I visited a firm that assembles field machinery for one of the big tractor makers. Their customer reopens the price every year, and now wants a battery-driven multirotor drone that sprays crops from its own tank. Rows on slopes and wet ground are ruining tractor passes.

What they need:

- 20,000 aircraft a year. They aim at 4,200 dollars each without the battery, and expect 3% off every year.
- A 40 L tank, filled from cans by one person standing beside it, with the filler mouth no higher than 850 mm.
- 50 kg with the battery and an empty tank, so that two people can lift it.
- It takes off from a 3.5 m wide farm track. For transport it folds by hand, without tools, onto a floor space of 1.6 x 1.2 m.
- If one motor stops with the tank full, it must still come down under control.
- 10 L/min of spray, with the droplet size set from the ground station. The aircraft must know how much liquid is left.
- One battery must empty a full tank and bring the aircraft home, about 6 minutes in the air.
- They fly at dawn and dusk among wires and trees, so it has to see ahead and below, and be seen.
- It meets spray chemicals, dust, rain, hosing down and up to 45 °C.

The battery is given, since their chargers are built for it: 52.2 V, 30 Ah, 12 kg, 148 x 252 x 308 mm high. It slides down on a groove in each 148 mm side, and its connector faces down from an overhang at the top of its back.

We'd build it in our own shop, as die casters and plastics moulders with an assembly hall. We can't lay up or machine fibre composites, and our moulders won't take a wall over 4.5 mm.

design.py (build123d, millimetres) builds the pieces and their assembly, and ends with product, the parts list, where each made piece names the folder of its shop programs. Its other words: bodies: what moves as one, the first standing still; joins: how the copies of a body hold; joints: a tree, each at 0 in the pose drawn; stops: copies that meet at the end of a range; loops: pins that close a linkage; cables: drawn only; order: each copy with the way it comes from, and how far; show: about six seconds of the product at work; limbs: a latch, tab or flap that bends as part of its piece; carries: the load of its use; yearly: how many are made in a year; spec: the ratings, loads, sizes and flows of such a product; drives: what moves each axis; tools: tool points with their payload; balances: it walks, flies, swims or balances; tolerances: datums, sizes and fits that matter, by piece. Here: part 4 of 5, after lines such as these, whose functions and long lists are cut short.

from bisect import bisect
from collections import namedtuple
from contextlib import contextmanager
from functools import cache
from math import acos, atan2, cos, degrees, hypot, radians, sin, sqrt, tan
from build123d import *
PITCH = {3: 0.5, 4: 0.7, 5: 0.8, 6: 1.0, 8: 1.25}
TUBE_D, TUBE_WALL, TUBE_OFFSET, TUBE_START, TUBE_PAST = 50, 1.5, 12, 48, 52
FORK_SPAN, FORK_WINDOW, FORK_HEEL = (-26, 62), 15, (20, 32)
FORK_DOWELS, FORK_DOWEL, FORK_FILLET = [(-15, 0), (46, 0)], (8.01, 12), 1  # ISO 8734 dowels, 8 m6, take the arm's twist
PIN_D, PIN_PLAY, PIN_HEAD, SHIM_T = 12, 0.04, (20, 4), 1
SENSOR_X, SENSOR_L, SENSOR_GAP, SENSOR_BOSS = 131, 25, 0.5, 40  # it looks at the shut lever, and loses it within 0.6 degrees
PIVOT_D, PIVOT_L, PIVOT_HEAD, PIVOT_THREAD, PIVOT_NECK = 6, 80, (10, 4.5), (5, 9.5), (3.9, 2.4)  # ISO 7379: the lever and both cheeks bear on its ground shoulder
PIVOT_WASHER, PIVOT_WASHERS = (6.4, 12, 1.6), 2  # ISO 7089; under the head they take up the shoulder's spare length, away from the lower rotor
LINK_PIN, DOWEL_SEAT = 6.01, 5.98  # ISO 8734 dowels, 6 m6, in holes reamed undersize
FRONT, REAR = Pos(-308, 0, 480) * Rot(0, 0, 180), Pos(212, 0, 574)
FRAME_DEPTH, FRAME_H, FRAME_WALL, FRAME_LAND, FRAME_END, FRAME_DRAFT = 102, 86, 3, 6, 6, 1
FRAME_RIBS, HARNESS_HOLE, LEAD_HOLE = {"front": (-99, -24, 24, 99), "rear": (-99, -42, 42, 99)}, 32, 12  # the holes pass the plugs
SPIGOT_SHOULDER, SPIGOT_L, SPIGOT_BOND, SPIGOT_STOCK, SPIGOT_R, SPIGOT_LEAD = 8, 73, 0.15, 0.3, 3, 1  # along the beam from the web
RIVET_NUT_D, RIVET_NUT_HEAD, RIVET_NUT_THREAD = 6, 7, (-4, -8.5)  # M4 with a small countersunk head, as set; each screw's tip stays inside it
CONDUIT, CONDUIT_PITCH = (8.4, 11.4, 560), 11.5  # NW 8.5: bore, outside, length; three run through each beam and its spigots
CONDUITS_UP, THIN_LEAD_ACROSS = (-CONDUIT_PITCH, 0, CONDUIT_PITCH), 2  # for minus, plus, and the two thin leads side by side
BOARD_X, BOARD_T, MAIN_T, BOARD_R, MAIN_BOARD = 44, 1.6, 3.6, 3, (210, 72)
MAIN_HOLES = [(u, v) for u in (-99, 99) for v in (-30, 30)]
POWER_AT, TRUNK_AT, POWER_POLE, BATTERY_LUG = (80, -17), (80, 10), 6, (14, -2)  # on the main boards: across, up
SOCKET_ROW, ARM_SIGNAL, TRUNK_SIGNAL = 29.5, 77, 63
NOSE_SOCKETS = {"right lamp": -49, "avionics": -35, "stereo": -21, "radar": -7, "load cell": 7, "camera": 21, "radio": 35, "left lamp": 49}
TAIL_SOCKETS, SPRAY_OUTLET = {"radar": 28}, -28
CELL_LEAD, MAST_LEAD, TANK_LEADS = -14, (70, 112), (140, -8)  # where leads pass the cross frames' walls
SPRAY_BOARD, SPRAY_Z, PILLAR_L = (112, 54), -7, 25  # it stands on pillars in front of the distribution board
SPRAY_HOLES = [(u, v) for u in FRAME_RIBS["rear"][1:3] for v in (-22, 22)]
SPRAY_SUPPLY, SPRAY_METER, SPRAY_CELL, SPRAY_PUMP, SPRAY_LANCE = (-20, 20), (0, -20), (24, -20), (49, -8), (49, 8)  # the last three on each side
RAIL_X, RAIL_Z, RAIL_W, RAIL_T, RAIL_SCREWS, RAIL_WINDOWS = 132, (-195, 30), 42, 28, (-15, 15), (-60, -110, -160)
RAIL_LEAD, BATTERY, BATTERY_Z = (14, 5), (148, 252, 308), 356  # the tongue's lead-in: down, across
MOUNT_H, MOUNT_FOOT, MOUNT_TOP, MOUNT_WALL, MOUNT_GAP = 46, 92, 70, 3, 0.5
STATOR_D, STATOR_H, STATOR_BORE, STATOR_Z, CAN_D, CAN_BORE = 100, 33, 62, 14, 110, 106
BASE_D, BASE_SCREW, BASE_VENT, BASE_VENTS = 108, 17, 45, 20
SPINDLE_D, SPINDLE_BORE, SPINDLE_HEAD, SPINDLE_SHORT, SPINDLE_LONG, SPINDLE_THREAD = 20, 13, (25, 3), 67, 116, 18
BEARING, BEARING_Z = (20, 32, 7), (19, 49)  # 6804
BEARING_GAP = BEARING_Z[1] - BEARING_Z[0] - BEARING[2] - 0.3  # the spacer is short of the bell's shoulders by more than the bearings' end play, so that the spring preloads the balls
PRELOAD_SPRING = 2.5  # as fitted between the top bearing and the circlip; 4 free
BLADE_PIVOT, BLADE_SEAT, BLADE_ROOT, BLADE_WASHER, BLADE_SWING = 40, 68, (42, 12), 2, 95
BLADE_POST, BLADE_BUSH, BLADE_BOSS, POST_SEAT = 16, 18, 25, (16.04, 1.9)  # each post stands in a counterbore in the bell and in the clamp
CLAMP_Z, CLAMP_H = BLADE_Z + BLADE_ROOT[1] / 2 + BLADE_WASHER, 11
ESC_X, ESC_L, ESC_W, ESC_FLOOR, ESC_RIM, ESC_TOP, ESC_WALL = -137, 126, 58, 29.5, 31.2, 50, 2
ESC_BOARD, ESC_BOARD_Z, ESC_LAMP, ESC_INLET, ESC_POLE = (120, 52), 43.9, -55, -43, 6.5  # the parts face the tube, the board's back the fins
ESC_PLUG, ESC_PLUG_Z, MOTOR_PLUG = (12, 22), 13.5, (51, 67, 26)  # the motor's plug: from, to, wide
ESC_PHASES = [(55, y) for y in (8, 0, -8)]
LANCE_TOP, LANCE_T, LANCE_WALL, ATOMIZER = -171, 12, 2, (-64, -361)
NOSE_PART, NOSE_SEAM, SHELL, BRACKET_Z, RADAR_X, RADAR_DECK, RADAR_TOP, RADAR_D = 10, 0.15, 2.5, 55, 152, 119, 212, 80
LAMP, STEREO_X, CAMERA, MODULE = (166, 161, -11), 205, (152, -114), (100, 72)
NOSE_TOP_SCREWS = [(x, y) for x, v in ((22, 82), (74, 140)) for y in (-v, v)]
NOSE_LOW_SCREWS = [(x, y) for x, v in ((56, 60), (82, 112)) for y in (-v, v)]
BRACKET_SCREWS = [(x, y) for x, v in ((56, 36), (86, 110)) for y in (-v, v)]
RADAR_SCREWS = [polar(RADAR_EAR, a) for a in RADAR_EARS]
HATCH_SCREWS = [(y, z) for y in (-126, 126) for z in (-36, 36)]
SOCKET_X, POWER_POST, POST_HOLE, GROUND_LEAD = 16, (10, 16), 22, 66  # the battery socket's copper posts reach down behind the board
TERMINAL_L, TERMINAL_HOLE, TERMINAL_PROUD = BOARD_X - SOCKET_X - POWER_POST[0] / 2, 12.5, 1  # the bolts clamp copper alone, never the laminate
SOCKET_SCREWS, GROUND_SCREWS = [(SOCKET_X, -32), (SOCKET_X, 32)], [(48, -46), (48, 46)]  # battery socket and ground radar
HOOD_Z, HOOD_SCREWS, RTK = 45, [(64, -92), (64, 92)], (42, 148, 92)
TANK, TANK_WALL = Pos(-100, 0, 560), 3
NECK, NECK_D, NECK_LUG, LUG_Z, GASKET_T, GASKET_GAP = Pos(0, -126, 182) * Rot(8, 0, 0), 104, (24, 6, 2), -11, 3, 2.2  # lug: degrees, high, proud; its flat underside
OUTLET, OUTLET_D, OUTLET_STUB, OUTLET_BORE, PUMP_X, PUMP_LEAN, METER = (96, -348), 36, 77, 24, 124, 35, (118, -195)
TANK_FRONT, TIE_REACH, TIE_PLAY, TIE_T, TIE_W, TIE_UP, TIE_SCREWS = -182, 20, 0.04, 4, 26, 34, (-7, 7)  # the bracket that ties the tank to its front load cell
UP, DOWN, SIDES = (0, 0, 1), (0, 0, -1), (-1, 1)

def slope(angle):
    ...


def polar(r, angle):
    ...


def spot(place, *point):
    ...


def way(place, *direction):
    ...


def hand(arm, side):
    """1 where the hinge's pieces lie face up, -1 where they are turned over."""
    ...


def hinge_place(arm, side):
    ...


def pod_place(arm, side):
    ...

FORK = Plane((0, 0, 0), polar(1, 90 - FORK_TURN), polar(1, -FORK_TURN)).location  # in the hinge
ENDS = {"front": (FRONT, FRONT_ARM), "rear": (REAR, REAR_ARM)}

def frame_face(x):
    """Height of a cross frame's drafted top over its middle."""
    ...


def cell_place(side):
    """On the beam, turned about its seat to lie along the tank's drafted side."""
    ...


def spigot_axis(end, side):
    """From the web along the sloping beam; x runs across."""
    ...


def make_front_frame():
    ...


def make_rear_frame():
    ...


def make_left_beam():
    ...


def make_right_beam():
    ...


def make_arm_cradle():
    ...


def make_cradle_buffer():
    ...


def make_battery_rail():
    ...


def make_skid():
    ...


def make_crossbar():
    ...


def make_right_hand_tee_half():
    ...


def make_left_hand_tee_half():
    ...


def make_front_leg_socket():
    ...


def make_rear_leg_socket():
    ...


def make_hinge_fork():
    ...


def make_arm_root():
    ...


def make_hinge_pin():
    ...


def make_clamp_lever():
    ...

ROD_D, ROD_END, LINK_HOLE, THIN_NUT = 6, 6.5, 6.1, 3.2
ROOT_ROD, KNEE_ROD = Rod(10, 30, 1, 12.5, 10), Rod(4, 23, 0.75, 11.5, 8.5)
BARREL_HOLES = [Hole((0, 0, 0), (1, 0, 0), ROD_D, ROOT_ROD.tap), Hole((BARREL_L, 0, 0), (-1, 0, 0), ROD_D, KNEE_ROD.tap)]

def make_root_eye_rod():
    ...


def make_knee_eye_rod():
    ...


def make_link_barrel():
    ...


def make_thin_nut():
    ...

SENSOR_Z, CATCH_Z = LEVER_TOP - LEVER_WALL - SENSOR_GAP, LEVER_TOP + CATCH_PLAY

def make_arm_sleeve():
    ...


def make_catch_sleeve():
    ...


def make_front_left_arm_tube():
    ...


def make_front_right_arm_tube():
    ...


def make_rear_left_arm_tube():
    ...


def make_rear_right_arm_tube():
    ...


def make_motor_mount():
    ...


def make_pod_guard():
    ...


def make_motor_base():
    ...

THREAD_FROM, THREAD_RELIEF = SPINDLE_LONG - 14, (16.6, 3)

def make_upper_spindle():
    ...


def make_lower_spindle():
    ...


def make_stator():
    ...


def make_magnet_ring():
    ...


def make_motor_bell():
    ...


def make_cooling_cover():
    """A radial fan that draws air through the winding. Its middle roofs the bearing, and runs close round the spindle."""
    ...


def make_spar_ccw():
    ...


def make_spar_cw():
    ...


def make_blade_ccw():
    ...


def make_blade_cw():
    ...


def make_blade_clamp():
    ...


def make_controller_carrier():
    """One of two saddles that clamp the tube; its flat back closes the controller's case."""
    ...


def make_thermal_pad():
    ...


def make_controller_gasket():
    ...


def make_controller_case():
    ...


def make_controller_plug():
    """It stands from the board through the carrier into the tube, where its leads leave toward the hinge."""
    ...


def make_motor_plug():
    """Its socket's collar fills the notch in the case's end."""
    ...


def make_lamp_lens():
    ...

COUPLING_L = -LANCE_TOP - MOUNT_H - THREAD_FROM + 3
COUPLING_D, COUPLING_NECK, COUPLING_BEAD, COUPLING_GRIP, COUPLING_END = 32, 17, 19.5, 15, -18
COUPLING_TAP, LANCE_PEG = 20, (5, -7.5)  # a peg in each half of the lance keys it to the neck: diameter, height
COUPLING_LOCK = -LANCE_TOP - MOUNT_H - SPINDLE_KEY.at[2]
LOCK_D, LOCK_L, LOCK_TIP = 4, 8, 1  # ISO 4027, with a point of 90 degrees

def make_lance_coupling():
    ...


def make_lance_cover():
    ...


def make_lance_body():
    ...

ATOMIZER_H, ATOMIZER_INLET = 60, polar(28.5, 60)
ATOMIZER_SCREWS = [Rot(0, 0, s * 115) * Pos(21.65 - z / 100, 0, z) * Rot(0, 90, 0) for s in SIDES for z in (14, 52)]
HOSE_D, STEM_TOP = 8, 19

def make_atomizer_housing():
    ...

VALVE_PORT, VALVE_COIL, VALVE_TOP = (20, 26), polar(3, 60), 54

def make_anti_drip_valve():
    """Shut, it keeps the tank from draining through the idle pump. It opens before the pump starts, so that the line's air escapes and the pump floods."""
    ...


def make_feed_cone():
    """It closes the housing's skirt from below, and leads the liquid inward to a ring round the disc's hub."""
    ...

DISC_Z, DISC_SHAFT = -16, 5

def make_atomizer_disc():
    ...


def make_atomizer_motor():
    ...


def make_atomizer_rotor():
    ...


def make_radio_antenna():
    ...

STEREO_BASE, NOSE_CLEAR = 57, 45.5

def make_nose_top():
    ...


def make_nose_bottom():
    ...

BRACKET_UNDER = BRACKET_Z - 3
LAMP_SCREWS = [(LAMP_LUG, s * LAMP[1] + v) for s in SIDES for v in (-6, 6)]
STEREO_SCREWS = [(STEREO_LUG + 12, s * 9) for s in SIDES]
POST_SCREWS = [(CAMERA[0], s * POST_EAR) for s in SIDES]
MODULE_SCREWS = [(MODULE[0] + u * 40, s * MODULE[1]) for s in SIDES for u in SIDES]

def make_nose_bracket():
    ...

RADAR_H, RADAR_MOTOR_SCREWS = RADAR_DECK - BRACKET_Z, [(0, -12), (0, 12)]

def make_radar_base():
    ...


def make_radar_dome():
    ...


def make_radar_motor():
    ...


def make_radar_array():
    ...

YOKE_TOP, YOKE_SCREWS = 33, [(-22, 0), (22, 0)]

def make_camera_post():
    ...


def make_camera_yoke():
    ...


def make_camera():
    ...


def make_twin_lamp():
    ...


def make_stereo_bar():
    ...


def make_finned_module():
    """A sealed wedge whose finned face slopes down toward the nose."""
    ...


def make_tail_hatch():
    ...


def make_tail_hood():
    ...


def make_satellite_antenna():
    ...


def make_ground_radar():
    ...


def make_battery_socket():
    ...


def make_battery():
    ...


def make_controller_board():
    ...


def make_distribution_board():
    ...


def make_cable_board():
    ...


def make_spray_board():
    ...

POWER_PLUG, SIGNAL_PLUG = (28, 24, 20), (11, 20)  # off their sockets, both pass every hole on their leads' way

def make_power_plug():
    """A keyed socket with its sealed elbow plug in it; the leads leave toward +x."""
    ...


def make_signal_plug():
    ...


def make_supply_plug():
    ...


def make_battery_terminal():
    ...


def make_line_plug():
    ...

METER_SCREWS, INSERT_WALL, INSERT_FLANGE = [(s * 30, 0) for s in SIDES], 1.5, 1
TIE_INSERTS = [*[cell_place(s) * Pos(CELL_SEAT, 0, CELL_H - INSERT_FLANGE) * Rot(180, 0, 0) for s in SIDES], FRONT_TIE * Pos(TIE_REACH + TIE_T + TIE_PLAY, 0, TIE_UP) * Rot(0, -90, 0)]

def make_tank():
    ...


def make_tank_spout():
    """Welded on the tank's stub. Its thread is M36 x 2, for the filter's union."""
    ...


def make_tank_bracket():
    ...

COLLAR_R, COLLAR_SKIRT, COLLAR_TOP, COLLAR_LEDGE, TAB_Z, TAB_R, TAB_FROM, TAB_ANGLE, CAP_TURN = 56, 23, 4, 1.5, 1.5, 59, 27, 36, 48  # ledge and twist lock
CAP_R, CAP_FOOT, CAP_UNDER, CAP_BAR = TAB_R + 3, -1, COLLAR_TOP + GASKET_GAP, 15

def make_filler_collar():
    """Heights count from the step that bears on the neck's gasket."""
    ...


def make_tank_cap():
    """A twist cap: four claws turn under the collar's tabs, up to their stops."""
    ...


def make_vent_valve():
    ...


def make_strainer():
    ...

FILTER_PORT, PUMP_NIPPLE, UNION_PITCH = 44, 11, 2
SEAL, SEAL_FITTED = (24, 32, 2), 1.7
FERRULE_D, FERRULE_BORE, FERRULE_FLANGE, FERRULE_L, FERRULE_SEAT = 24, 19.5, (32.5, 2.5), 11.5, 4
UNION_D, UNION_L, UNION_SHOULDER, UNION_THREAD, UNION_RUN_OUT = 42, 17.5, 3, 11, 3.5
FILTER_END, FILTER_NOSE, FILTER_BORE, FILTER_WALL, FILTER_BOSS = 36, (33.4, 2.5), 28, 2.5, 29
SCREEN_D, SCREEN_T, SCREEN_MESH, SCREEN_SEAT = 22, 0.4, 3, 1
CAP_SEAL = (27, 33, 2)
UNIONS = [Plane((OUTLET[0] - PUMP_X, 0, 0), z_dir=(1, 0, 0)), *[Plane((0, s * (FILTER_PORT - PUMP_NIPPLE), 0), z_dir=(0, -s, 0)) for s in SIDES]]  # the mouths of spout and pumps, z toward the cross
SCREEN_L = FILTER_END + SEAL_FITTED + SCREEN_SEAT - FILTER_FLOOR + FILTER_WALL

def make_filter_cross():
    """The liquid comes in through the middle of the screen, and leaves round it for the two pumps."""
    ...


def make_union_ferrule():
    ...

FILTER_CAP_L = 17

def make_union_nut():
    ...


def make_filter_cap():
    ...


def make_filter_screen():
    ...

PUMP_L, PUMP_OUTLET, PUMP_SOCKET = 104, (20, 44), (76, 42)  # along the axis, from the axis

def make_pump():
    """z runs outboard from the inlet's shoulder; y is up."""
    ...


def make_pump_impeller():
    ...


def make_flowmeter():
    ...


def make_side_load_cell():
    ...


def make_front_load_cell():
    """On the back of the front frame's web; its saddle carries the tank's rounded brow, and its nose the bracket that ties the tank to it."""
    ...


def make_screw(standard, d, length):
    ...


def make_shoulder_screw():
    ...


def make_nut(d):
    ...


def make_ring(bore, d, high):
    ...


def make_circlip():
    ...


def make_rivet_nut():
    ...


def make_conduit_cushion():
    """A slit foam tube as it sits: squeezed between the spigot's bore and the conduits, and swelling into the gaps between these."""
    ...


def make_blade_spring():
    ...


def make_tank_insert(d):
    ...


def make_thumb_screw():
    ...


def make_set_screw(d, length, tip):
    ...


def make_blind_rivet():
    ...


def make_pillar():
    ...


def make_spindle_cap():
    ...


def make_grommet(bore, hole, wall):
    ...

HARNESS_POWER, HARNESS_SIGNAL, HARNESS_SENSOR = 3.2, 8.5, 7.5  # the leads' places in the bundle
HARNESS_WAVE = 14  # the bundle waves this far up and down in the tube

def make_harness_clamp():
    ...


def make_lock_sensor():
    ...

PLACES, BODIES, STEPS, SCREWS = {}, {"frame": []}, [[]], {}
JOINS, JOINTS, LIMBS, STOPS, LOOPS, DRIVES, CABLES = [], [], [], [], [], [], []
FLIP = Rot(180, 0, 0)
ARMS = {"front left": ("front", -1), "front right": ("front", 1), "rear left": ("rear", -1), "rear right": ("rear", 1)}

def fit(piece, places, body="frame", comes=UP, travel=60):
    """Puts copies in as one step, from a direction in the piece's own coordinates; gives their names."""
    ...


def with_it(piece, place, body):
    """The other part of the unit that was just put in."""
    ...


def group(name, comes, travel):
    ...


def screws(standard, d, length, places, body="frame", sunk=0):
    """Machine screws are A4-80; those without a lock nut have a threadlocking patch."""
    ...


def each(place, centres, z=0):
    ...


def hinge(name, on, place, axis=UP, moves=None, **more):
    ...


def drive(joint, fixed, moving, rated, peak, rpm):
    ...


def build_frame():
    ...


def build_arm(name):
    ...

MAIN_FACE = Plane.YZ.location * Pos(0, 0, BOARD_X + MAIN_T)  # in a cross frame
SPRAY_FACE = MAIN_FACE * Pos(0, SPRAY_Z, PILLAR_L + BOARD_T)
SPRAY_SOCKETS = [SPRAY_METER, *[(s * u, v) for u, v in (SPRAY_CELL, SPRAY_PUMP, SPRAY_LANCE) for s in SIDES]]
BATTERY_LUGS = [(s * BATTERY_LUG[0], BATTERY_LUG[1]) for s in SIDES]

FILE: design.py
def build_main_board(name, frame, sockets):
    face = frame * MAIN_FACE
    with group(name.lower(), way(face, *UP), 90):
        card = fit(name, face * Pos(0, 0, -MAIN_T))
        parts = fit("Power plug", [face * Pos(s * u, v) * Rot(0, 0, 90 - 90 * s) for u, v in (POWER_AT, TRUNK_AT) for s in SIDES])
        parts += fit("Signal plug", [face * Pos(u, SOCKET_ROW) for u in (-ARM_SIGNAL, -TRUNK_SIGNAL, *sockets.values(), TRUNK_SIGNAL, ARM_SIGNAL)])
        if frame is REAR:
            parts += fit("Battery terminal", each(face, BATTERY_LUGS, -MAIN_T - TERMINAL_L), comes=DOWN)
            parts.append(fit("Supply plug", face * Pos(SPRAY_OUTLET, SOCKET_ROW)))
        JOINS.extend([part, card, "solder"] for part in parts)
    screws("ISO7380", 3, 10, each(face, MAIN_HOLES))


def build_electronics():
    fit("Battery socket", socket := REAR * Pos(SOCKET_X, 0, frame_face(SOCKET_X)) * Rot(0, -FRAME_DRAFT, 0), travel=70)
    screws("ISO7380", 4, 10, each(socket, [(0, y) for _, y in SOCKET_SCREWS], 4))
    build_main_board("Cable board", FRONT, NOSE_SOCKETS)
    build_main_board("Distribution board", REAR, TAIL_SOCKETS)
    screws("ISO4762", 8, 35, each(REAR * MAIN_FACE, BATTERY_LUGS, TERMINAL_PROUD))
    fit("Board pillar", each(REAR * MAIN_FACE * Pos(0, SPRAY_Z), SPRAY_HOLES), travel=10)
    with group("spray board", (1, 0, 0), 60):
        card = fit("Spray board", REAR * SPRAY_FACE * Pos(0, 0, -BOARD_T))
        JOINS.extend([plug, card, "solder"] for plug in [*fit("Signal plug", each(REAR * SPRAY_FACE, SPRAY_SOCKETS)), fit("Supply plug", REAR * SPRAY_FACE * Pos(*SPRAY_SUPPLY))])
    screws("ISO7380", 3, 8, each(REAR * SPRAY_FACE, SPRAY_HOLES))
    fit("Ground radar", radar := REAR * FLIP * Pos(48, 0, frame_face(48)) * Rot(0, -FRAME_DRAFT, 0))
    screws("ISO7380", 4, 10, each(radar, [(0, y) for _, y in GROUND_SCREWS], 4))
    masts = [(RTK[0], s * RTK[1]) for s in SIDES]
    with group("hood", UP, 40):
        fit("Tail hood", REAR)
        fit("Satellite antenna", each(REAR, masts, RTK[2]))
        fit("Antenna nut", each(REAR * FLIP, masts, SHELL - RTK[2]))
    screws("ISO7380", 4, 10, each(REAR, HOOD_SCREWS, HOOD_Z + SHELL))
    fit("Tail hatch", REAR, comes=(1, 0, 0), travel=180)  # the covers shed spray and drain; boards are coated, plugs and modules sealed
    screws("ISO7380", 4, 10, each(REAR * Plane.YZ.location, HATCH_SCREWS, FRAME_DEPTH + SHELL))

    base, camera = FRONT * Pos(RADAR_X, 0, BRACKET_Z), FRONT * Pos(CAMERA[0], 0, CAMERA[1])
    with group("nose", UP, 160):
        fit("Nose bracket", FRONT)
        fit("Grommet", base, travel=10)
        fit("Twin lamp", [FRONT * Pos(LAMP[0], s * LAMP[1], LAMP[2]) for s in SIDES], comes=DOWN)
        fit("Stereo camera bar", FRONT * Pos(STEREO_X, 0, NOSE_PART), comes=DOWN)
        for s, module in zip(SIDES, ("Avionics module", "Radio module")):
            fit(module, FRONT * Pos(MODULE[0], s * MODULE[1], BRACKET_Z))
        screws("ISO7380", 3, 8, each(FRONT, LAMP_SCREWS + STEREO_SCREWS, BRACKET_Z) + each(FRONT, MODULE_SCREWS, BRACKET_Z + 3))
        with group("radar", UP, 30):
            stand = fit("Radar base", base)
            motor = fit("Radar motor", base * Pos(0, 0, RADAR_H + 6))
            drive("radar scan", motor, with_it("Radar array", base * Pos(0, 0, RADAR_H + 6), "radar scan"), 0.03, 0.08, 900)
            screws("ISO7380", 3, 8, each(base * FLIP, RADAR_MOTOR_SCREWS, -RADAR_H - 3.7))
            JOINS.append([fit("Radar dome", base * Pos(0, 0, RADAR_H), travel=100), stand, "glue"])
        screws("ISO7380", 3, 8, each(base, RADAR_SCREWS, SHELL))
        fit("Camera post", FRONT * Pos(CAMERA[0], 0, BRACKET_UNDER), comes=DOWN)
        screws("ISO7380", 3, 8, each(FRONT * FLIP, POST_SCREWS, 2.5 - BRACKET_UNDER))
    screws("ISO4762", 4, 16, each(FRONT, BRACKET_SCREWS, BRACKET_Z))
    fit("Nose bottom", FRONT, comes=DOWN, travel=120)
    screws("ISO7380", 4, 10, each(FRONT * FLIP, NOSE_LOW_SCREWS, NOSE_CLEAR + SHELL))
    yoke = fit("Camera yoke", camera, comes=DOWN)
    drive("camera tilt", yoke, with_it("Camera", camera, "camera tilt"), 0.03, 0.06, 15)
    screws("TAPPING", 2.9, 13, each(camera * FLIP, YOKE_SCREWS, 3 - YOKE_TOP))
    fit("Nose top", FRONT, travel=220)  # once every plug is in
    screws("ISO7380", 4, 10, each(FRONT, NOSE_TOP_SCREWS, NOSE_CLEAR + SHELL))
    hinge("radar scan", "frame", base)
    hinge("camera tilt", "frame", camera, (0, 1, 0), range=[0, 90])


METER_PLACE = TANK * Pos(METER[0] + INSERT_FLANGE, 0, METER[1]) * Plane.YZ.location
LEAD_GAP, PUMP_LEAD = 49, 105  # leads rise between the tank and the battery
LINE_PLUGS = [*[Pos(LEAD_GAP, s * PUMP_LEAD, 410) for s in SIDES], METER_PLACE * Pos(0, 68, 20) * Rot(-90, 0, 0)]  # parted before the tank is lifted out


def pump_place(side):
    return TANK * Plane((PUMP_X, side * FILTER_PORT, OUTLET[1]), (-side, 0, 0), (0, side, 0)).location * Rot(0, 0, side * PUMP_LEAN)


def build_filter():
    middle = TANK * Pos(PUMP_X, 0, OUTLET[1])
    with group("filter", (1, 0, 0), 40):
        cross = fit("Filter cross", middle)
        for union in UNIONS:
            flange = middle * union.location * Pos(0, 0, SEAL_FITTED)
            fit("Union nut", flange * Pos(0, 0, FERRULE_FLANGE[1]), comes=DOWN, travel=20)
            JOINS.append([fit("Union ferrule", flange, comes=DOWN, travel=30), cross, "weld"])  # spun in, with its nut captive
            fit("Union seal", flange * Pos(0, 0, -SEAL[2]), comes=DOWN, travel=20)
        floor = middle * Plane.YZ.location * Pos(0, 0, FILTER_END + SEAL_FITTED)
        fit("Filter screen", floor * Pos(0, 0, SCREEN_SEAT - SCREEN_L))
        fit("Filter cap seal", floor * Pos(0, 0, -CAP_SEAL[2]), travel=20)
        fit("Filter cap", floor, travel=20)


def build_tank():
    with group("tank", UP, 450):
        tank = fit("Tank", TANK * NECK)
        JOINS.append([fit("Tank spout", TANK * Pos(OUTLET_STUB, 0, OUTLET[1]), comes=(1, 0, 0)), tank, "weld"])  # on a hot plate
        build_filter()
        for s, name in zip(SIDES, ("left pump", "right pump")):
            pump = fit("Pump", pump_place(s), travel=20)
            drive(name, pump, with_it("Pump impeller", pump_place(s), name), 0.08, 0.15, 9000)
            hinge(name, "frame", pump_place(s))
        JOINS.extend([insert, tank, "crimp"] for insert in fit("Tank insert", each(METER_PLACE, METER_SCREWS), travel=15))
        JOINS.extend([fit("Tie insert", seat, travel=15), tank, "crimp"] for seat in TIE_INSERTS)
        screws("ISO4762", 6, 8, TIE_INSERTS[:2])
        fit("Flowmeter", METER_PLACE)
        screws("ISO7380", 4, 12, each(METER_PLACE, METER_SCREWS, 5))
        filler = TANK * NECK * Pos(0, 0, GASKET_GAP)
        fit("Filler gasket", TANK * NECK)
        collar = fit("Filler collar", filler, travel=30)
        fit("Filler strainer", filler * Pos(0, 0, COLLAR_LEDGE), travel=90)
        gasket = fit("Filler gasket", filler * Pos(0, 0, COLLAR_TOP))
        cap = fit("Tank cap", filler, "cap", travel=30)
        STEPS[-1][-1]["turn"] = {"at": filler.position, "axis": way(filler, *UP), "angle": CAP_TURN - 4}
        JOINS.extend([[collar, tank, "snap"], [fit("Vent valve", filler * Pos(0, 0, CAP_UNDER + SHELL), "cap"), cap, "snap"]])
    hinge("cap", "frame", filler, range=[0, CAP_TURN], holds_by=[gasket, cap])
    STOPS.extend({"joint": "cap", "at": end, "between": [cap, collar]} for end in (0, CAP_TURN))
    JOINS.extend([tank, cell, "rests"] for cell in ("Side load cell-1", "Side load cell-2", "Front load cell-1"))
    fit("Thumb screw", TIE_INSERTS[-1] * Pos(0, 0, TIE_T + TIE_PLAY), travel=14)  # pegs and tie bear on the cells' live ends only, so that these still weigh the whole tank
    fit("Line plug", LINE_PLUGS, comes=(1, 0, 0))
    pack = fit("Battery", Pos(RAIL_X, 0, BATTERY_Z), travel=420)
    JOINS.extend([pack, f"Battery rail-{k}", "snap"] for k in (1, 2))  # sprung pawls, which the pack's handle draws in


build_frame()
for arm_name in ARMS:
    build_arm(arm_name)
build_electronics()
build_tank()


# ---------------------------------------------------------------- cables and hoses

RED, BLACK, HOSE = "red rubber", "black rubber", "#dfe3e0 plastic"


def lead(d, finish, *runs):
    """Lays a cable round its corners; a run is (body, place, corner, corner, ...)."""
    corners = [(body, spot(place, *p)) for body, place, *points in runs for p in points]
    legs = [b[1] - a[1] for a, b in zip(corners, corners[1:])]
    wanted = [0, *[4 * d * slope(u.get_angle(v) / 2) for u, v in zip(legs, legs[1:])], 0]
    share = [min(1, 0.94 * u.length / max(a + b, 1)) for u, a, b in zip(legs, wanted, wanted[1:])]
    through = [[*corners[0], legs[0].normalized()]]
    for k, (body, corner) in enumerate(corners[1:-1]):
        reach, u, v = wanted[k + 1] * min(share[k:k + 2]), legs[k].normalized(), legs[k + 1].normalized()
        through += [[body, corner - u * reach, u], [body, corner + v * reach, v]] if reach > 0.7 else [[body, corner, (u + v).normalized()]]
    CABLES.append({"d": d, "finish": finish, "through": [*through, [*corners[-1], legs[-1].normalized()]]})


POWER_X = BOARD_X + MAIN_T + POWER_PLUG[2] - 7  # where leads leave the power plugs


def backward(run):
    return *run[:2], *run[:1:-1]


def from_socket(face, u, v=SOCKET_ROW, out=14):
    """The first run of a lead from a signal plug."""
    return "frame", face, (u, v, SIGNAL_PLUG[1]), (u, v, SIGNAL_PLUG[1] + out)


def to_module(side, x, low):
    """The last run of a lead to the avionics (-1) or the radio (1), up through the nose bracket's window."""
    return "frame", FRONT, (x, side * 39, low), (x, side * 39, BRACKET_Z + 8), (x, side * (MODULE[1] - 18), BRACKET_Z + 8)


def wire_arm(name):
    end, side = ARMS[name]
    (frame, arm), body = ENDS[end], name + " arm"
    at, pod, flip = hinge_place(arm, side), pod_place(arm, side), hand(arm, side)
    s = side if end == "rear" else -side  # the side, as the cross frame counts it

    def slack(u, v):
        """A wave in the tube gives the length that folding draws round the pin, so that the leads stay clear of it."""
        return body, at, (52, TUBE_OFFSET + u, flip * v), *[(90 + 40 * k, TUBE_OFFSET + u, flip * v + HARNESS_WAVE * (-1) ** k * (0 < k < 10)) for k in range(11)]

    def past_pin(u, v):
        return "frame", at * FORK, (FORK_WINDOW + u, flip * v, -68), (FORK_WINDOW + u, flip * v, -10)

    signal = lambda z: [from_socket(frame * MAIN_FACE, s * ARM_SIGNAL, SOCKET_ROW + z, 12), ("frame", frame, (POWER_X + 19, s * 106, 20 + z))]
    for e, half in zip(SIDES, (pod, pod * FLIP)):
        plug = ESC_X + ESC_INLET - ESC_PLUG[0] / 2
        inlet = lambda z: (body, half, (plug - 12, -ESC_PLUG_Z - 3.5, z), (plug, -ESC_PLUG_Z - 3.5, z))
        for pole, colour in zip(SIDES, (BLACK, RED)):
            x, z = POWER_X + 3 * e, POWER_AT[1] + POWER_POLE * pole
            lead(5.5, colour, ("frame", frame, (x, s * (POWER_AT[0] + POWER_PLUG[0] / 2), z), (x, s * 108, z)), past_pin(HARNESS_POWER * e, HARNESS_POWER * pole),
                 slack(HARNESS_POWER * e, HARNESS_POWER * pole), inlet(ESC_POLE * pole))
        lead(3, BLACK, *signal(1.6 * e), past_pin(0, HARNESS_SIGNAL * e), slack(0, HARNESS_SIGNAL * e), inlet(0))
        x, y = ESC_X + MOTOR_PLUG[1], 5 - ESC_BOARD_Z
        for k, ((_, z), detour) in enumerate(zip(ESC_PHASES, ([], [(-47, -41, 14)], [(-46, -50, 14)]))):
            vent = polar(BASE_VENT, 360 * (12 + k) / BASE_VENTS)
            lead(5.5, BLACK, (body, half, (x, y, z), (x + 13 - 1.5 * k, y, z), *detour, (*vent, 34), (*vent, MOUNT_H + STATOR_Z - 4)))
    lead(2.5, BLACK, *signal(0), past_pin(HARNESS_SENSOR, flip * HARNESS_SENSOR),  # its slack is a loop beyond the sensor
         (body, at, (52, TUBE_OFFSET + HARNESS_SENSOR, HARNESS_SENSOR), (110, TUBE_OFFSET + 15, 12), (SENSOR_X + 40, TUBE_OFFSET + 15, 12), (SENSOR_X + 40, TUBE_OFFSET + 14, -8),
          (SENSOR_X, TUBE_OFFSET + 14, 0), (SENSOR_X, TUBE_OFFSET + SENSOR_Z - SENSOR_L, 0)))
    if end == "front":
        lead(3, BLACK, backward(to_module(1, 112 + 1.8 * s, 5)), ("frame", frame, (84, s * 112, 5)), past_pin(HARNESS_SIGNAL, 0), slack(HARNESS_SIGNAL, 0),
             (body, pod, (-200, 0, -6), (0, 0, -6), (0, 0, -MOUNT_H - SPINDLE_LONG - 1)))
        return
    lance, head = pod * Pos(0, 0, LANCE_TOP), pod * Pos(ATOMIZER[0], 0, ATOMIZER[1])
    valve, (reach, high) = head * Pos(*ATOMIZER_INLET), VALVE_PORT
    lead(4, BLACK, from_socket(frame * SPRAY_FACE, s * SPRAY_LANCE[0], SPRAY_LANCE[1], 20), ("frame", frame, (100, s * 95, 1)), past_pin(HARNESS_SIGNAL, 0), slack(HARNESS_SIGNAL, 0),
         (body, pod, (-200, 0, -7), (-4.2, 0, -7)), (body, lance, (-4.2, 0, -52), (-22, 0, -88), (ATOMIZER[0], 0, -104)), (body, head, (0, 0, ATOMIZER_H + 9)))
    lead(2.5, BLACK, (body, head, (-6, 6, ATOMIZER_H + 9), (-6, 6, ATOMIZER_H + 21)), (body, valve, (*VALVE_COIL, ATOMIZER_H + 21), (*VALVE_COIL, VALVE_TOP)))  # two cores loop on from the motor's cap
    lead(HOSE_D, HOSE, ("frame", METER_PLACE, (side * 12, 44, 13), (side * 12, 88, 13)), ("frame", Pos(), (LEAD_GAP, side * 70, 460), (LEAD_GAP, side * 210, 468)),
         ("frame", at * FORK, (-62, 0, -24.5), (26, 0, -24.5)), (body, at, (26, 14, 0)), slack(-10.5, 0), (body, pod, (-200, 0, 0), (2.2, 0, 0)),
         (body, lance, (2.2, 0, -54), (-11, 0, -84), (-4, 0, -112)), (body, valve, (reach + 34, 0, high), (7, 0, high)))


def through_beam(side, across, up):
    """From the rear cross frame to the front one, inside a side beam."""
    def run(end, s, way_in):
        corners = [(way_in * across, up, -POWER_X), (way_in * across, up, SPIGOT_L + 10)]
        return "frame", ENDS[end][0] * spigot_axis(end, s).location, *corners[::way_in]

    return run("rear", side, 1), run("front", -side, -1)


def wire_body():
    nose, tail, spray = FRONT * MAIN_FACE, REAR * MAIN_FACE, REAR * SPRAY_FACE
    *power_up, thin_up = CONDUITS_UP
    for s, line_plug in zip(SIDES, LINE_PLUGS):
        for pole, colour, up in zip(SIDES, (BLACK, RED), power_up):
            plug = lambda frame, k: ("frame", frame, *[(POWER_X, k * y, TRUNK_AT[1] + pole * POWER_POLE) for y in (TRUNK_AT[0] + POWER_PLUG[0] / 2, 108)])
            lead(8, colour, plug(REAR, s), *through_beam(s, 0, up), backward(plug(FRONT, -s)))
        lead(3, BLACK, from_socket(tail, s * TRUNK_SIGNAL, out=17), ("frame", REAR, (84, s * 100, 26)), *through_beam(s, -s * THIN_LEAD_ACROSS, thin_up), ("frame", FRONT, (84, -s * 100, 26)),
             backward(from_socket(nose, -s * TRUNK_SIGNAL, out=17)))
        x, y = MAST_LEAD[0], s * MAST_LEAD[1]
        lead(3, BLACK, ("frame", REAR, (RTK[0], s * RTK[1], RTK[2] - 11), (RTK[0], s * RTK[1], 66), (x, y, 58), (x, y, 24)), *through_beam(s, s * THIN_LEAD_ACROSS, thin_up),
             ("frame", FRONT, (90, -s * 108, 12)), to_module(-1, 112 + 1.8 * s, 12))  # coaxial, from each satellite antenna to the receiver
        lead(HOSE_D, HOSE, ("frame", pump_place(s), (0, PUMP_OUTLET[1], PUMP_OUTLET[0]), (0, PUMP_OUTLET[1] + 14, PUMP_OUTLET[0])), ("frame", METER_PLACE, (s * 48, -86, 33), (s * 12, -76, 15), (s * 12, -44, 13)))

        def to_spray(socket, dy, dz, out):
            y, z = s * (TANK_LEADS[0] + dy), TANK_LEADS[1] + dz
            return [("frame", Pos(), (LEAD_GAP, s * (166 + dy), 492 + dz), (160, s * (166 + dy), 505 + dz), (182, y, 520 + dz)),
                    ("frame", REAR, (-28, y, z), (24, y, z), (52, y - s * 22, -30), (106, s * (92 + dy), -22)), backward(from_socket(spray, s * socket[0], socket[1], out))]

        half = SIGNAL_PLUG[1]
        lead(5, BLACK, ("frame", pump_place(s), (0, *PUMP_SOCKET[::-1]), (0, 58, PUMP_SOCKET[0])), ("frame", line_plug, (0, 0, -80), (0, 0, -half)))
        lead(5, BLACK, ("frame", line_plug, (0, 0, half), (0, 0, 77)), *to_spray(SPRAY_PUMP, 0, -5, 20))
        lead(3, BLACK, ("frame", cell_place(s), (24, 0, 6), (82, 0, 6)), ("frame", Pos(), (LEAD_GAP, s * 142, 572), (LEAD_GAP, s * 142, 497)), *to_spray(SPRAY_CELL, 3, 4, 12))
        if s > 0:
            lead(4, BLACK, ("frame", METER_PLACE, (0, 32, 20)), ("frame", LINE_PLUGS[2], (0, 0, -half)))
            lead(4, BLACK, ("frame", LINE_PLUGS[2], (0, 0, half), (0, 0, half + 8)), ("frame", Pos(), (LEAD_GAP, 0, 496)), *to_spray(SPRAY_METER, -3, 4, 17))
        lead(3, BLACK, from_socket(nose, s * NOSE_SOCKETS["left lamp"], out=24), ("frame", FRONT, (118, s * LAMP[1], -5), (LAMP[0] - 12, s * LAMP[1], -5)))
        lead(4, BLACK, from_socket(nose, s * NOSE_SOCKETS["radio"]), to_module(s, 105.5, SOCKET_ROW - 2))
    lead(3, BLACK, from_socket(tail, TAIL_SOCKETS["radar"], out=17), ("frame", REAR, (84, 5, SOCKET_ROW), (GROUND_LEAD - 3, 0, SOCKET_ROW - 2), (GROUND_LEAD, 0, -20), (GROUND_LEAD, 0, -frame_face(GROUND_LEAD))))
    lead(5, RED, from_socket(tail, SPRAY_OUTLET, out=20), ("frame", REAR, (88, -62, 28), (121, -62, 22)), backward(from_socket(spray, *SPRAY_SUPPLY, 26)))
    edge = MAIN_BOARD[1] / 2 + 2.4
    lead(3, BLACK, from_socket(nose, NOSE_SOCKETS["load cell"], out=12), ("frame", FRONT, (78, 0, -edge), (22, 0, -edge), (20, 0, CELL_LEAD), (-20, 0, CELL_LEAD), (-20, 0, 18), (-6, 0, 18)))
    lead(4, BLACK, from_socket(nose, NOSE_SOCKETS["radar"], out=24), ("frame", FRONT, (112, 0, 26), (RADAR_X, 0, 26), (RADAR_X, 0, RADAR_DECK + 6)))
    to_camera = lambda y: ("frame", FRONT, (116, y, 17), (CAMERA[0], y, 10), (CAMERA[0], y, CAMERA[1] + YOKE_TOP))
    to_stereo = lambda y: ("frame", FRONT, (150, y, NOSE_PART), (STEREO_X - 14, y, NOSE_PART))
    lead(3, BLACK, from_socket(nose, NOSE_SOCKETS["camera"], out=20), to_camera(-2))
    lead(3, BLACK, from_socket(nose, NOSE_SOCKETS["stereo"], out=20), to_stereo(-36))
    lead(3, BLACK, backward(to_module(1, 117.5, 24)), ("frame", FRONT, (108, 16, 19)), to_camera(2))  # Ethernet, like the next two
    lead(3, BLACK, backward(to_module(-1, 117.5, 20)), to_stereo(-44))
    lead(3, BLACK, ("frame", FRONT, *[(MODULE[0] - 20, s * (MODULE[1] - 18), BRACKET_Z + 8) for s in SIDES]))


for arm_name in ARMS:
    wire_arm(arm_name)
wire_body()


def placed(name, piece):
    return [place * piece for place in PLACES[name]]


def placed_screws(name):
    return placed(name, make_screw(*SCREWS[name]))


if __name__ == "__main__":
    assembly = Compound(children=[
        *placed("Front frame", make_front_frame()),  # Front frame
        *placed("Left beam", make_left_beam()),  # Left beam
        *placed("Right beam", make_right_beam()),  # Right beam
        *placed("Rivet nut", make_rivet_nut()),  # Rivet nut
        *placed("Conduit", make_ring(*CONDUIT)),  # Conduit
        *placed("Conduit cushion", make_conduit_cushion()),  # Conduit cushion
        *placed("Rear frame", make_rear_frame()),  # Rear frame
        *placed("Lock nut M6", make_nut(6)),  # Lock nut M6
        *placed("Crossbar", make_crossbar()),  # Crossbar
        *placed("Skid", make_skid()),  # Skid
        *placed("Right-hand tee half", make_right_hand_tee_half()),  # Right-hand tee half
        *placed("Left-hand tee half", make_left_hand_tee_half()),  # Left-hand tee half
        *placed("Lock nut M4", make_nut(4)),  # Lock nut M4
        *placed("Front leg socket", make_front_leg_socket()),  # Front leg socket
        *placed("Rear leg socket", make_rear_leg_socket()),  # Rear leg socket
        *placed("Hinge fork", make_hinge_fork()),  # Hinge fork
        *placed("Fork dowel", make_ring(0, *FORK_DOWEL)),  # Fork dowel
        *placed("Arm lock sensor", make_lock_sensor()),  # Arm lock sensor
        *placed("Arm cradle", make_arm_cradle()),  # Arm cradle
        *placed("Cradle buffer", make_cradle_buffer()),  # Cradle buffer
        *placed("Battery rail", make_battery_rail()),  # Battery rail
        *placed("Side load cell", make_side_load_cell()),  # Side load cell
        *placed("Front load cell", make_front_load_cell()),  # Front load cell
        *placed("Arm root", make_arm_root()),  # Arm root
        *placed("Front left arm tube", make_front_left_arm_tube()),  # Front left arm tube
        *placed("Front right arm tube", make_front_right_arm_tube()),  # Front right arm tube
        *placed("Rear left arm tube", make_rear_left_arm_tube()),  # Rear left arm tube
        *placed("Rear right arm tube", make_rear_right_arm_tube()),  # Rear right arm tube
        *placed("Blind rivet", make_blind_rivet()),  # Blind rivet
        *placed("Arm sleeve", make_arm_sleeve()),  # Arm sleeve
        *placed("Catch sleeve", make_catch_sleeve()),  # Catch sleeve
        *placed("Root eye rod", make_root_eye_rod()),  # Root eye rod
        *placed("Knee eye rod", make_knee_eye_rod()),  # Knee eye rod
        *placed("Link barrel", make_link_barrel()),  # Link barrel
        *placed("Link nut", make_thin_nut()),  # Link nut
        *placed("Fine link nut", make_thin_nut()),  # Fine link nut
        *placed("Link pin", make_ring(0, LINK_PIN, 14)),  # Link pin
        *placed("Clamp lever", make_clamp_lever()),  # Clamp lever
        *placed("Knee pin", make_ring(0, LINK_PIN, 24)),  # Knee pin
        *placed("Hinge shim", make_ring(12.2, 28, SHIM_T)),  # Hinge shim
        *placed("Hinge pin", make_hinge_pin()),  # Hinge pin
        *placed("Pin washer", make_ring(6.4, 18, 1.6)),  # Pin washer
        *placed("Lever washer", make_ring(*PIVOT_WASHER)),  # Lever washer
        *placed("Lever screw", make_shoulder_screw()),  # Lever screw
        *placed("Lock nut M5", make_nut(5)),  # Lock nut M5
        *placed("Motor mount", make_motor_mount()),  # Motor mount
        *placed("Controller carrier", make_controller_carrier()),  # Controller carrier
        *placed("Controller board", make_controller_board()),  # Controller board
        *placed("Controller plug", make_controller_plug()),  # Controller plug
        *placed("Motor plug", make_motor_plug()),  # Motor plug
        *placed("Controller gasket", make_controller_gasket()),  # Controller gasket

        *placed("Thermal pad", make_thermal_pad()),  # Thermal pad
        *placed("Controller case", make_controller_case()),  # Controller case
        *placed("Lamp lens", make_lamp_lens()),  # Lamp lens
        *placed("Motor base", make_motor_base()),  # Motor base
        *placed("Upper spindle", make_upper_spindle()),  # Upper spindle
        *placed("Stator", make_stator()),  # Stator
        *placed("Motor bell", make_motor_bell()),  # Motor bell
        *placed("Bearing outer ring", make_ring(23.9, BEARING[1], BEARING[2])),  # Bearing outer ring
        *placed("Bearing inner ring", make_ring(BEARING[0], 23.8, BEARING[2])),  # Bearing inner ring
        *placed("Bearing spacer", make_ring(SPINDLE_D + 0.1, 23.5, BEARING_GAP)),  # Bearing spacer
        *placed("Bearing spring", make_ring(SPINDLE_D + 0.2, 23.8, PRELOAD_SPRING)),  # Bearing spring
        *placed("Spindle cap", make_spindle_cap()),  # Spindle cap
        *placed("Magnet ring", make_magnet_ring()),  # Magnet ring
        *placed("Circlip", make_circlip()),  # Circlip
        *placed("Cooling cover", make_cooling_cover()),  # Cooling cover
        *placed("Blade post", make_ring(8.4, BLADE_POST, CLAMP_Z - BLADE_SEAT + 2 * POST_SEAT[1])),  # Blade post
        *placed("Blade bush", make_ring(BLADE_POST + 0.06, BLADE_BUSH, BLADE_ROOT[1])),  # Blade bush
        *placed("Blade washer", make_ring(BLADE_POST + 0.2, 36, BLADE_WASHER)),  # Blade washer
        *placed("Spar CW", make_spar_cw()),  # Spar CW
        *placed("Spar CCW", make_spar_ccw()),  # Spar CCW
        *placed("Blade CW", make_blade_cw()),  # Blade CW
        *placed("Blade spring", make_blade_spring()),  # Blade spring
        *placed("Blade clamp", make_blade_clamp()),  # Blade clamp
        *placed("Lower spindle", make_lower_spindle()),  # Lower spindle
        *placed("Blade CCW", make_blade_ccw()),  # Blade CCW
        *placed("Pod guard", make_pod_guard()),  # Pod guard
        *placed("Radio antenna", make_radio_antenna()),  # Radio antenna
        *placed("Lance coupling", make_lance_coupling()),  # Lance coupling
        *placed("Lance lock screw", make_set_screw(LOCK_D, LOCK_L, LOCK_TIP)),  # Lance lock screw
        *placed("Lance body", make_lance_body()),  # Lance body
        *placed("Atomizer housing", make_atomizer_housing()),  # Atomizer housing
        *placed("Atomizer motor", make_atomizer_motor()),  # Atomizer motor
        *placed("Atomizer rotor", make_atomizer_rotor()),  # Atomizer rotor
        *placed("Feed cone", make_feed_cone()),  # Feed cone
        *placed("Atomizer disc", make_atomizer_disc()),  # Atomizer disc
        *placed("Anti-drip valve", make_anti_drip_valve()),  # Anti-drip valve
        *placed("Lance cover", make_lance_cover()),  # Lance cover
        *placed("Cable board", make_cable_board()),  # Cable board
        *placed("Power plug", make_power_plug()),  # Power plug
        *placed("Signal plug", make_signal_plug()),  # Signal plug
        *placed("Line plug", make_line_plug()),  # Line plug
        *placed("Board pillar", make_pillar()),  # Board pillar
        *placed("Battery terminal", make_battery_terminal()),  # Battery terminal
        *placed("Supply plug", make_supply_plug()),  # Supply plug
        *placed("Spray board", make_spray_board()),  # Spray board
        *placed("Distribution board", make_distribution_board()),  # Distribution board
        *placed("Battery socket", make_battery_socket()),  # Battery socket
        *placed("Ground radar", make_ground_radar()),  # Ground radar
        *placed("Tail hood", make_tail_hood()),  # Tail hood
        *placed("Satellite antenna", make_satellite_antenna()),  # Satellite antenna
        *placed("Antenna nut", make_nut(12)),  # Antenna nut
        *placed("Tail hatch", make_tail_hatch()),  # Tail hatch
        *placed("Nose bracket", make_nose_bracket()),  # Nose bracket
        *placed("Twin lamp", make_twin_lamp()),  # Twin lamp
        *placed("Stereo camera bar", make_stereo_bar()),  # Stereo camera bar
        *placed("Camera post", make_camera_post()),  # Camera post
        *placed("Avionics module", make_finned_module()),  # Avionics module
        *placed("Radio module", make_finned_module()),  # Radio module
        *placed("Radar base", make_radar_base()),  # Radar base
        *placed("Radar motor", make_radar_motor()),  # Radar motor
        *placed("Radar array", make_radar_array()),  # Radar array
        *placed("Radar dome", make_radar_dome()),  # Radar dome
        *placed("Nose top", make_nose_top()),  # Nose top
        *placed("Nose bottom", make_nose_bottom()),  # Nose bottom
        *placed("Camera yoke", make_camera_yoke()),  # Camera yoke
        *placed("Camera", make_camera()),  # Camera
        *placed("Tank", make_tank()),  # Tank
        *placed("Tank spout", make_tank_spout()),  # Tank spout
        *placed("Tank bracket", make_tank_bracket()),  # Tank bracket
        *placed("Thumb screw", make_thumb_screw()),  # Thumb screw
        *placed("Filter cross", make_filter_cross()),  # Filter cross
        *placed("Union nut", make_union_nut()),  # Union nut
        *placed("Union ferrule", make_union_ferrule()),  # Union ferrule
        *placed("Union seal", make_ring(*SEAL)),  # Union seal
        *placed("Filter screen", make_filter_screen()),  # Filter screen
        *placed("Filter cap seal", make_ring(*CAP_SEAL)),  # Filter cap seal
        *placed("Filter cap", make_filter_cap()),  # Filter cap
        *placed("Pump", make_pump()),  # Pump
        *placed("Pump impeller", make_pump_impeller()),  # Pump impeller
        *placed("Grommet", make_grommet(4, LEAD_HOLE, FRAME_WALL)),  # Grommet
        *placed("Large grommet", make_grommet(16, 20, FRAME_WALL)),  # Large grommet
        *placed("Harness clamp", make_harness_clamp()),  # Harness clamp
        *placed("Tank insert", make_tank_insert(4)),  # Tank insert
        *placed("Tie insert", make_tank_insert(6)),  # Tie insert
        *placed("Flowmeter", make_flowmeter()),  # Flowmeter
        *placed("Filler strainer", make_strainer()),  # Filler strainer
        *placed("Filler gasket", make_ring(NECK_D - 5, NECK_D - 1, GASKET_T)),  # Filler gasket
        *placed("Filler collar", make_filler_collar()),  # Filler collar
        *placed("Tank cap", make_tank_cap()),  # Tank cap
        *placed("Vent valve", make_vent_valve()),  # Vent valve
        *placed("Battery", make_battery()),  # Battery
        *placed_screws("Cap screw M5x10"),  # Cap screw M5x10
        *placed_screws("Cap screw M4x40"),  # Cap screw M4x40
        *placed_screws("Cap screw M4x35"),  # Cap screw M4x35
        *placed_screws("Cap screw M5x14"),  # Cap screw M5x14
        *placed_screws("Cap screw M6x25"),  # Cap screw M6x25
        *placed_screws("Cap screw M4x16"),  # Cap screw M4x16
        *placed_screws("Cap screw M4x14"),  # Cap screw M4x14
        *placed_screws("Cap screw M4x10"),  # Cap screw M4x10
        *placed_screws("Button screw M4x14"),  # Button screw M4x14
        *placed_screws("Button screw M4x12"),  # Button screw M4x12
        *placed_screws("Button screw M6x12"),  # Button screw M6x12
        *placed_screws("Cap screw M5x20"),  # Cap screw M5x20
        *placed_screws("Tapping screw 3.5x16"),  # Tapping screw 3.5x16
        *placed_screws("Tapping screw 2.9x16"),  # Tapping screw 2.9x16
        *placed_screws("Button screw M3x12"),  # Button screw M3x12
        *placed_screws("Button screw M8x40"),  # Button screw M8x40
        *placed_screws("Button screw M3x8"),  # Button screw M3x8
        *placed_screws("Tapping screw 2.9x22"),  # Tapping screw 2.9x22
        *placed_screws("Button screw M4x10"),  # Button screw M4x10
        *placed_screws("Tapping screw 2.9x13"),  # Tapping screw 2.9x13
        *placed_screws("Button screw M4x35"),  # Button screw M4x35
        *placed_screws("Button screw M3x10"),  # Button screw M3x10
        *placed_screws("Cap screw M6x8"),  # Cap screw M6x8
        *placed_screws("Cap screw M8x35"),  # Cap screw M8x35
    ])


def made(name, material, finish, **more):
    return {name: {"folder": name.lower().replace(" ", "_").replace("-", "_"), "material": material, "finish": finish, **more}}


def bought(name, what, material, finish, grams=None, **more):
    return {name: {"bought": what, "material": material, "finish": finish, **({"grams": grams} if grams else {}), **more}}


def thread(male, d, pitch, start, end):
    return {"male": male, "d": d, "pitch": pitch, "from": start, "to": end}


def rod_thread(rod):
    return thread(True, ROD_D, rod.pitch, (rod.long, 0, 0), (rod.long - rod.thread, 0, 0))


def tapped(centres, z0, z1):
    return [thread(False, 3, PITCH[3], (x, y, z0), (x, y, z1)) for x, y in centres]


CAST, NYLON, STAINLESS, RACE = "aluminium A380", "PA6-GF30", "stainless steel 304", "bearing steel 100Cr6"
PAINT, DARK, GREY, SLATE, MILKY = "#1d1f22 paint", "#222427 plastic", "#a3a8ab plastic", "#45494e plastic", "#e9e8e2 plastic"
MOTOR = "frameless outrunner motor 10033, 48 rpm/V, 52 V 4000 W"
SPINNER = "sealed brushless motor 36 x 66, 52 V 300 W"
PUMP = "magnetic-drive impeller pump with brushless motor, 52 V 80 W, 6 L/min"
RADAR = "scanning phased-array radar with motor, encoder and slip ring, 12 V 8 W"
GIMBAL = "12 MP Ethernet camera on a tilt gimbal with motor and encoder, 12 V 4 W"
ROTOR_THRUST = 250  # newtons at 2300 rpm
SPRAY_JOINTS = ["left pump", "right pump", "left atomizer", "right atomizer"]

product = {
    "name": "Coaxial crop-spraying drone",
    "yearly": 20000,
    "pieces": {
        **made("Front frame", CAST, PAINT), **made("Rear frame", CAST, PAINT), **made("Left beam", "aluminium 6061-T6", PAINT), **made("Right beam", "aluminium 6061-T6", PAINT),
        **made("Arm cradle", NYLON, DARK), **made("Battery rail", NYLON, DARK),
        **made("Skid", "aluminium 6063-T6", PAINT), **made("Crossbar", "aluminium 6063-T6", PAINT), **made("Right-hand tee half", NYLON, DARK), **made("Left-hand tee half", NYLON, DARK),
        **made("Front leg socket", CAST, PAINT), **made("Rear leg socket", CAST, PAINT),
        **made("Hinge fork", CAST, PAINT), **made("Arm root", CAST, PAINT), **made("Hinge pin", "stainless steel 420", "stainless steel"),
        **made("Clamp lever", CAST, PAINT), **made("Arm sleeve", "PA6", DARK), **made("Catch sleeve", "PA6", DARK),
        **made("Root eye rod", STAINLESS, "stainless steel", threads=[rod_thread(ROOT_ROD)]), **made("Knee eye rod", STAINLESS, "stainless steel", threads=[rod_thread(KNEE_ROD)]),
        **made("Link barrel", "stainless steel 303", "stainless steel",
               threads=[thread(False, ROD_D, rod.pitch, hole.at, Vector(hole.at) + Vector(hole.along) * hole.depth) for hole, rod in zip(BARREL_HOLES, (ROOT_ROD, KNEE_ROD))]),
        **made("Motor mount", CAST, "#b9bcbf paint"), **made("Pod guard", "PA6", "#34363a plastic"),
        **made("Motor base", CAST, PAINT), **made("Motor bell", CAST, PAINT), **made("Cooling cover", NYLON, DARK),
        **made("Upper spindle", "stainless steel 303", "stainless steel"),
        **made("Lower spindle", "stainless steel 303", "stainless steel", threads=[thread(True, SPINDLE_THREAD, 1, (0, 0, THREAD_FROM), (0, 0, SPINDLE_LONG))]),
        **made("Blade CW", NYLON, DARK), **made("Blade CCW", NYLON, DARK), **made("Spar CW", NYLON, DARK), **made("Spar CCW", NYLON, DARK),
        **made("Blade clamp", CAST, PAINT),
        **made("Controller carrier", NYLON, DARK), **made("Controller case", CAST, "#35373a paint"), **made("Lamp lens", "PC", "clear"),
        **made("Lance coupling", "aluminium 6061-T6", "black anodised aluminium",
               threads=[thread(False, SPINDLE_THREAD, 1, (0, 0, COUPLING_L - COUPLING_TAP), (0, 0, COUPLING_L)), thread(False, 4, PITCH[4], *[(d / 2, 0, COUPLING_LOCK) for d in (COUPLING_D, SPINDLE_THREAD)])]),
        **made("Lance body", NYLON, DARK), **made("Lance cover", NYLON, DARK), **made("Atomizer housing", NYLON, DARK), **made("Feed cone", NYLON, DARK),
        **made("Atomizer disc", "acetal (POM)", DARK),
        **made("Nose top", "ASA", GREY), **made("Nose bottom", "ASA", "#84898d plastic"), **made("Nose bracket", CAST, PAINT),
        **made("Radar base", "ASA", SLATE), **made("Radar dome", "ASA", GREY), **made("Camera post", NYLON, SLATE),
        **made("Tail hatch", "ASA", GREY), **made("Tail hood", "ASA", GREY),
        **made("Tank", "HDPE", MILKY), **made("Tank bracket", "aluminium 6061-T6", "black anodised aluminium"),
        **made("Tank spout", "HDPE", MILKY, threads=[thread(True, OUTLET_D, UNION_PITCH, *[(OUTLET[0] - OUTLET_STUB - x, 0, 0) for x in (UNION_THREAD, 0)])]),
        **made("Filter cross", "PP", DARK, threads=[thread(True, OUTLET_D, UNION_PITCH, *[(FILTER_END - FILTER_NOSE[1] - x, 0, 0) for x in (0, UNION_THREAD)])]), **made("Union ferrule", "PP", DARK),
        **made("Union nut", "PP", DARK, threads=[thread(False, OUTLET_D, UNION_PITCH, (0, 0, UNION_SHOULDER - UNION_L), (0, 0, -UNION_RUN_OUT))]),
        **made("Filter cap", "PP", DARK, threads=[thread(False, OUTLET_D, UNION_PITCH, (0, 0, UNION_SHOULDER - FILTER_CAP_L), (0, 0, -UNION_RUN_OUT))]),
        **made("Filler collar", "PP", "#3a3835 plastic"), **made("Tank cap", "PP", "#3a3835 plastic"),
        **made("Controller board", "FR4", "green plastic"), **made("Distribution board", "FR4", "green plastic"),
        **made("Cable board", "FR4", "green plastic"), **made("Spray board", "FR4", "green plastic"),
        **{piece: entry for name in ARMS for piece, entry in made(name.capitalize() + " arm tube", "aluminium 7075-T6", "#26272a paint").items()},
        **bought("Blind rivet", "blind rivet ISO 15983 4.8 x 10", STAINLESS, "stainless steel", 1.8),
        **bought("Fork dowel", "hardened dowel pin ISO 8734 8 x 12", "stainless steel 420", "stainless steel", 4.7),
        **bought("Stator", MOTOR, "copper", "copper", 720), **bought("Magnet ring", MOTOR, "steel", "#3b3d41 paint", 330),
        **bought("Bearing outer ring", "BEARING 6804", RACE, "steel"), **bought("Bearing inner ring", "BEARING 6804", RACE, "steel"),  # 2RS C3: greased, with a contact seal each side, and play for the tight seat
        **bought("Bearing spacer", "ground bearing spacer 20.1 x 23.5 x 22.7", "aluminium", "aluminium", 7),
        **bought("Bearing spring", "nested wave washer 20.2 x 23.8, 4 high when free, 300 N at 2.5", "stainless spring steel 301", "stainless steel", 1.6),
        **bought("Spindle cap", "ribbed cover plug 13, head 28", "LDPE", DARK, 1.5),
        **bought("Circlip", "shaft circlip DIN 471 20 x 1.2", "stainless spring steel 301", "steel", 1.5, flexible=True),
        **bought("Blade post", "ground spacer sleeve 8.4 x 16 x 21", STAINLESS, "stainless steel", 24),
        **bought("Blade bush", "wrapped plain bush ISO 3547 16 x 18 x 12, PTFE-lined", STAINLESS, "stainless steel", 4.6),
        **bought("Blade washer", "PTFE friction washer 16.2 x 36 x 2", "PTFE", "#d9cba5 plastic", 3.5),
        **bought("Cradle buffer", "push-in stem buffer 18 x 7", "rubber EPDM", BLACK, 2),
        **bought("Grommet", "split cable grommet 4 x 12 x 3", "rubber EPDM", BLACK, 1), **bought("Harness clamp", "slit eight-hole cable clamp insert 32, strain relief", "rubber EPDM", BLACK, 8),
        **bought("Large grommet", "split cable grommet 16 x 20 x 3", "rubber EPDM", BLACK, 1.2),
        **bought("Conduit", "corrugated cable conduit NW 8.5, 8.4 x 11.4 x 560", "PA6", DARK, 8),
        **bought("Conduit cushion", "slit closed-cell EPDM foam tube 25 x 35 x 20", "foam", BLACK, 1),
        **bought("Tank insert", "closed-end rivet nut M4 with an EPDM seal under its head", STAINLESS, "stainless steel", 2.5, threads=[thread(False, 4, PITCH[4], (0, 0, 0), (0, 0, -9))]),
        **bought("Tie insert", "closed-end rivet nut M6 with an EPDM seal under its head", STAINLESS, "stainless steel", 4, threads=[thread(False, 6, PITCH[6], (0, 0, 0), (0, 0, -9))]),
        **bought("Thumb screw", "knurled thumb screw DIN 464 M6 x 12 with a locking patch", STAINLESS, "blackened steel", 28, threads=[thread(True, 6, PITCH[6], (0, 0, 0), (0, 0, -12))]),
        **bought("Lance lock screw", "cone-point set screw ISO 4027 M4 x 8 with a locking patch", STAINLESS, "stainless steel", 0.5,
                 threads=[thread(True, LOCK_D, PITCH[LOCK_D], (0, 0, 0), (0, 0, (LOCK_D - LOCK_TIP) / 2 - LOCK_L))]),
        **bought("Board pillar", "hexagon standoff M3 x 25, male and female", "brass", "brass", 5, threads=[thread(True, 3, PITCH[3], (0, 0, 0), (0, 0, -8)), *tapped([(0, 0)], PILLAR_L, PILLAR_L - 8)]),
        **bought("Rivet nut", "blind rivet nut M4, small countersunk head, sheet 0.5-3", STAINLESS, "stainless steel", 1.2, threads=[thread(False, 4, PITCH[4], *[(0, 0, z) for z in RIVET_NUT_THREAD])]),
        **bought("Blade spring", "stainless Belleville washer 31.5 x 16.3 x 0.8, 1.85 high when free, 620 N at 1.2", "stainless spring steel 301", "stainless steel", 3.6),
        **bought("Anti-drip valve", "direct-acting solenoid valve, normally shut, 12 V 3 W, with 8 mm push-in ports and EPDM seals", "PP", DARK, 45),
        **bought("Thermal pad", "silicone gap pad 1 mm, 6 W/mK", "silicone", "#8fa3b8 plastic", 4.5),
        **bought("Controller gasket", "self-adhesive closed-cell EPDM foam gasket 126 x 58 x 2.5", "foam", BLACK, 0.7),
        **bought("Hinge shim", "acetal shim washer 12.2 x 28 x 1", "acetal (POM)", DARK, 0.7),
        **bought("Pin washer", "large washer ISO 7093 M6", STAINLESS, "stainless steel", 3),
        **bought("Lever screw", "shoulder screw ISO 7379 6 x 80, M5", STAINLESS, "stainless steel", 22,
                 threads=[thread(True, PIVOT_THREAD[0], PITCH[PIVOT_THREAD[0]], *[(0, 0, -PIVOT_L - z) for z in (PIVOT_NECK[1], PIVOT_THREAD[1])])]),
        **bought("Lever washer", "ISO7089 M6", STAINLESS, "stainless steel"), **bought("Lock nut M5", "ISO7040 M5", STAINLESS, "stainless steel"),
        **bought("Link nut", "ISO4035 M6", STAINLESS, "stainless steel"), **bought("Fine link nut", "ISO4035 M6x0.75", STAINLESS, "stainless steel"),
        **bought("Link pin", "hardened dowel pin ISO 8734 6 x 14", "stainless steel 420", "stainless steel", 3),
        **bought("Knee pin", "hardened dowel pin ISO 8734 6 x 24", "stainless steel 420", "stainless steel", 5),
        **bought("Arm lock sensor", "inductive proximity sensor M5 with lock nut, 1 mm range on all metals, PNP, 12 V", STAINLESS, "stainless steel", 5,
                 threads=[thread(True, 5, PITCH[5], (0, 0, SENSOR_BOSS), (0, 0, SENSOR_Z - SENSOR_L))]),
        **bought("Radio antenna", "dipole antenna 2.4 / 5.8 GHz, M18 x 1 base", "ASA", DARK, 20, threads=[thread(False, SPINDLE_THREAD, 1, (0, 0, 0), (0, 0, 18))]),
        **bought("Atomizer motor", SPINNER, "aluminium", PAINT, 220, threads=[thread(False, 3, PITCH[3], spot(p, 0, 0, -2.5), spot(p, 0, 0, -10)) for p in ATOMIZER_SCREWS]),
        **bought("Atomizer rotor", SPINNER, STAINLESS, "stainless steel", 50, threads=[thread(True, 4, PITCH[4], (0, 0, DISC_Z), (0, 0, DISC_Z - 6))]),
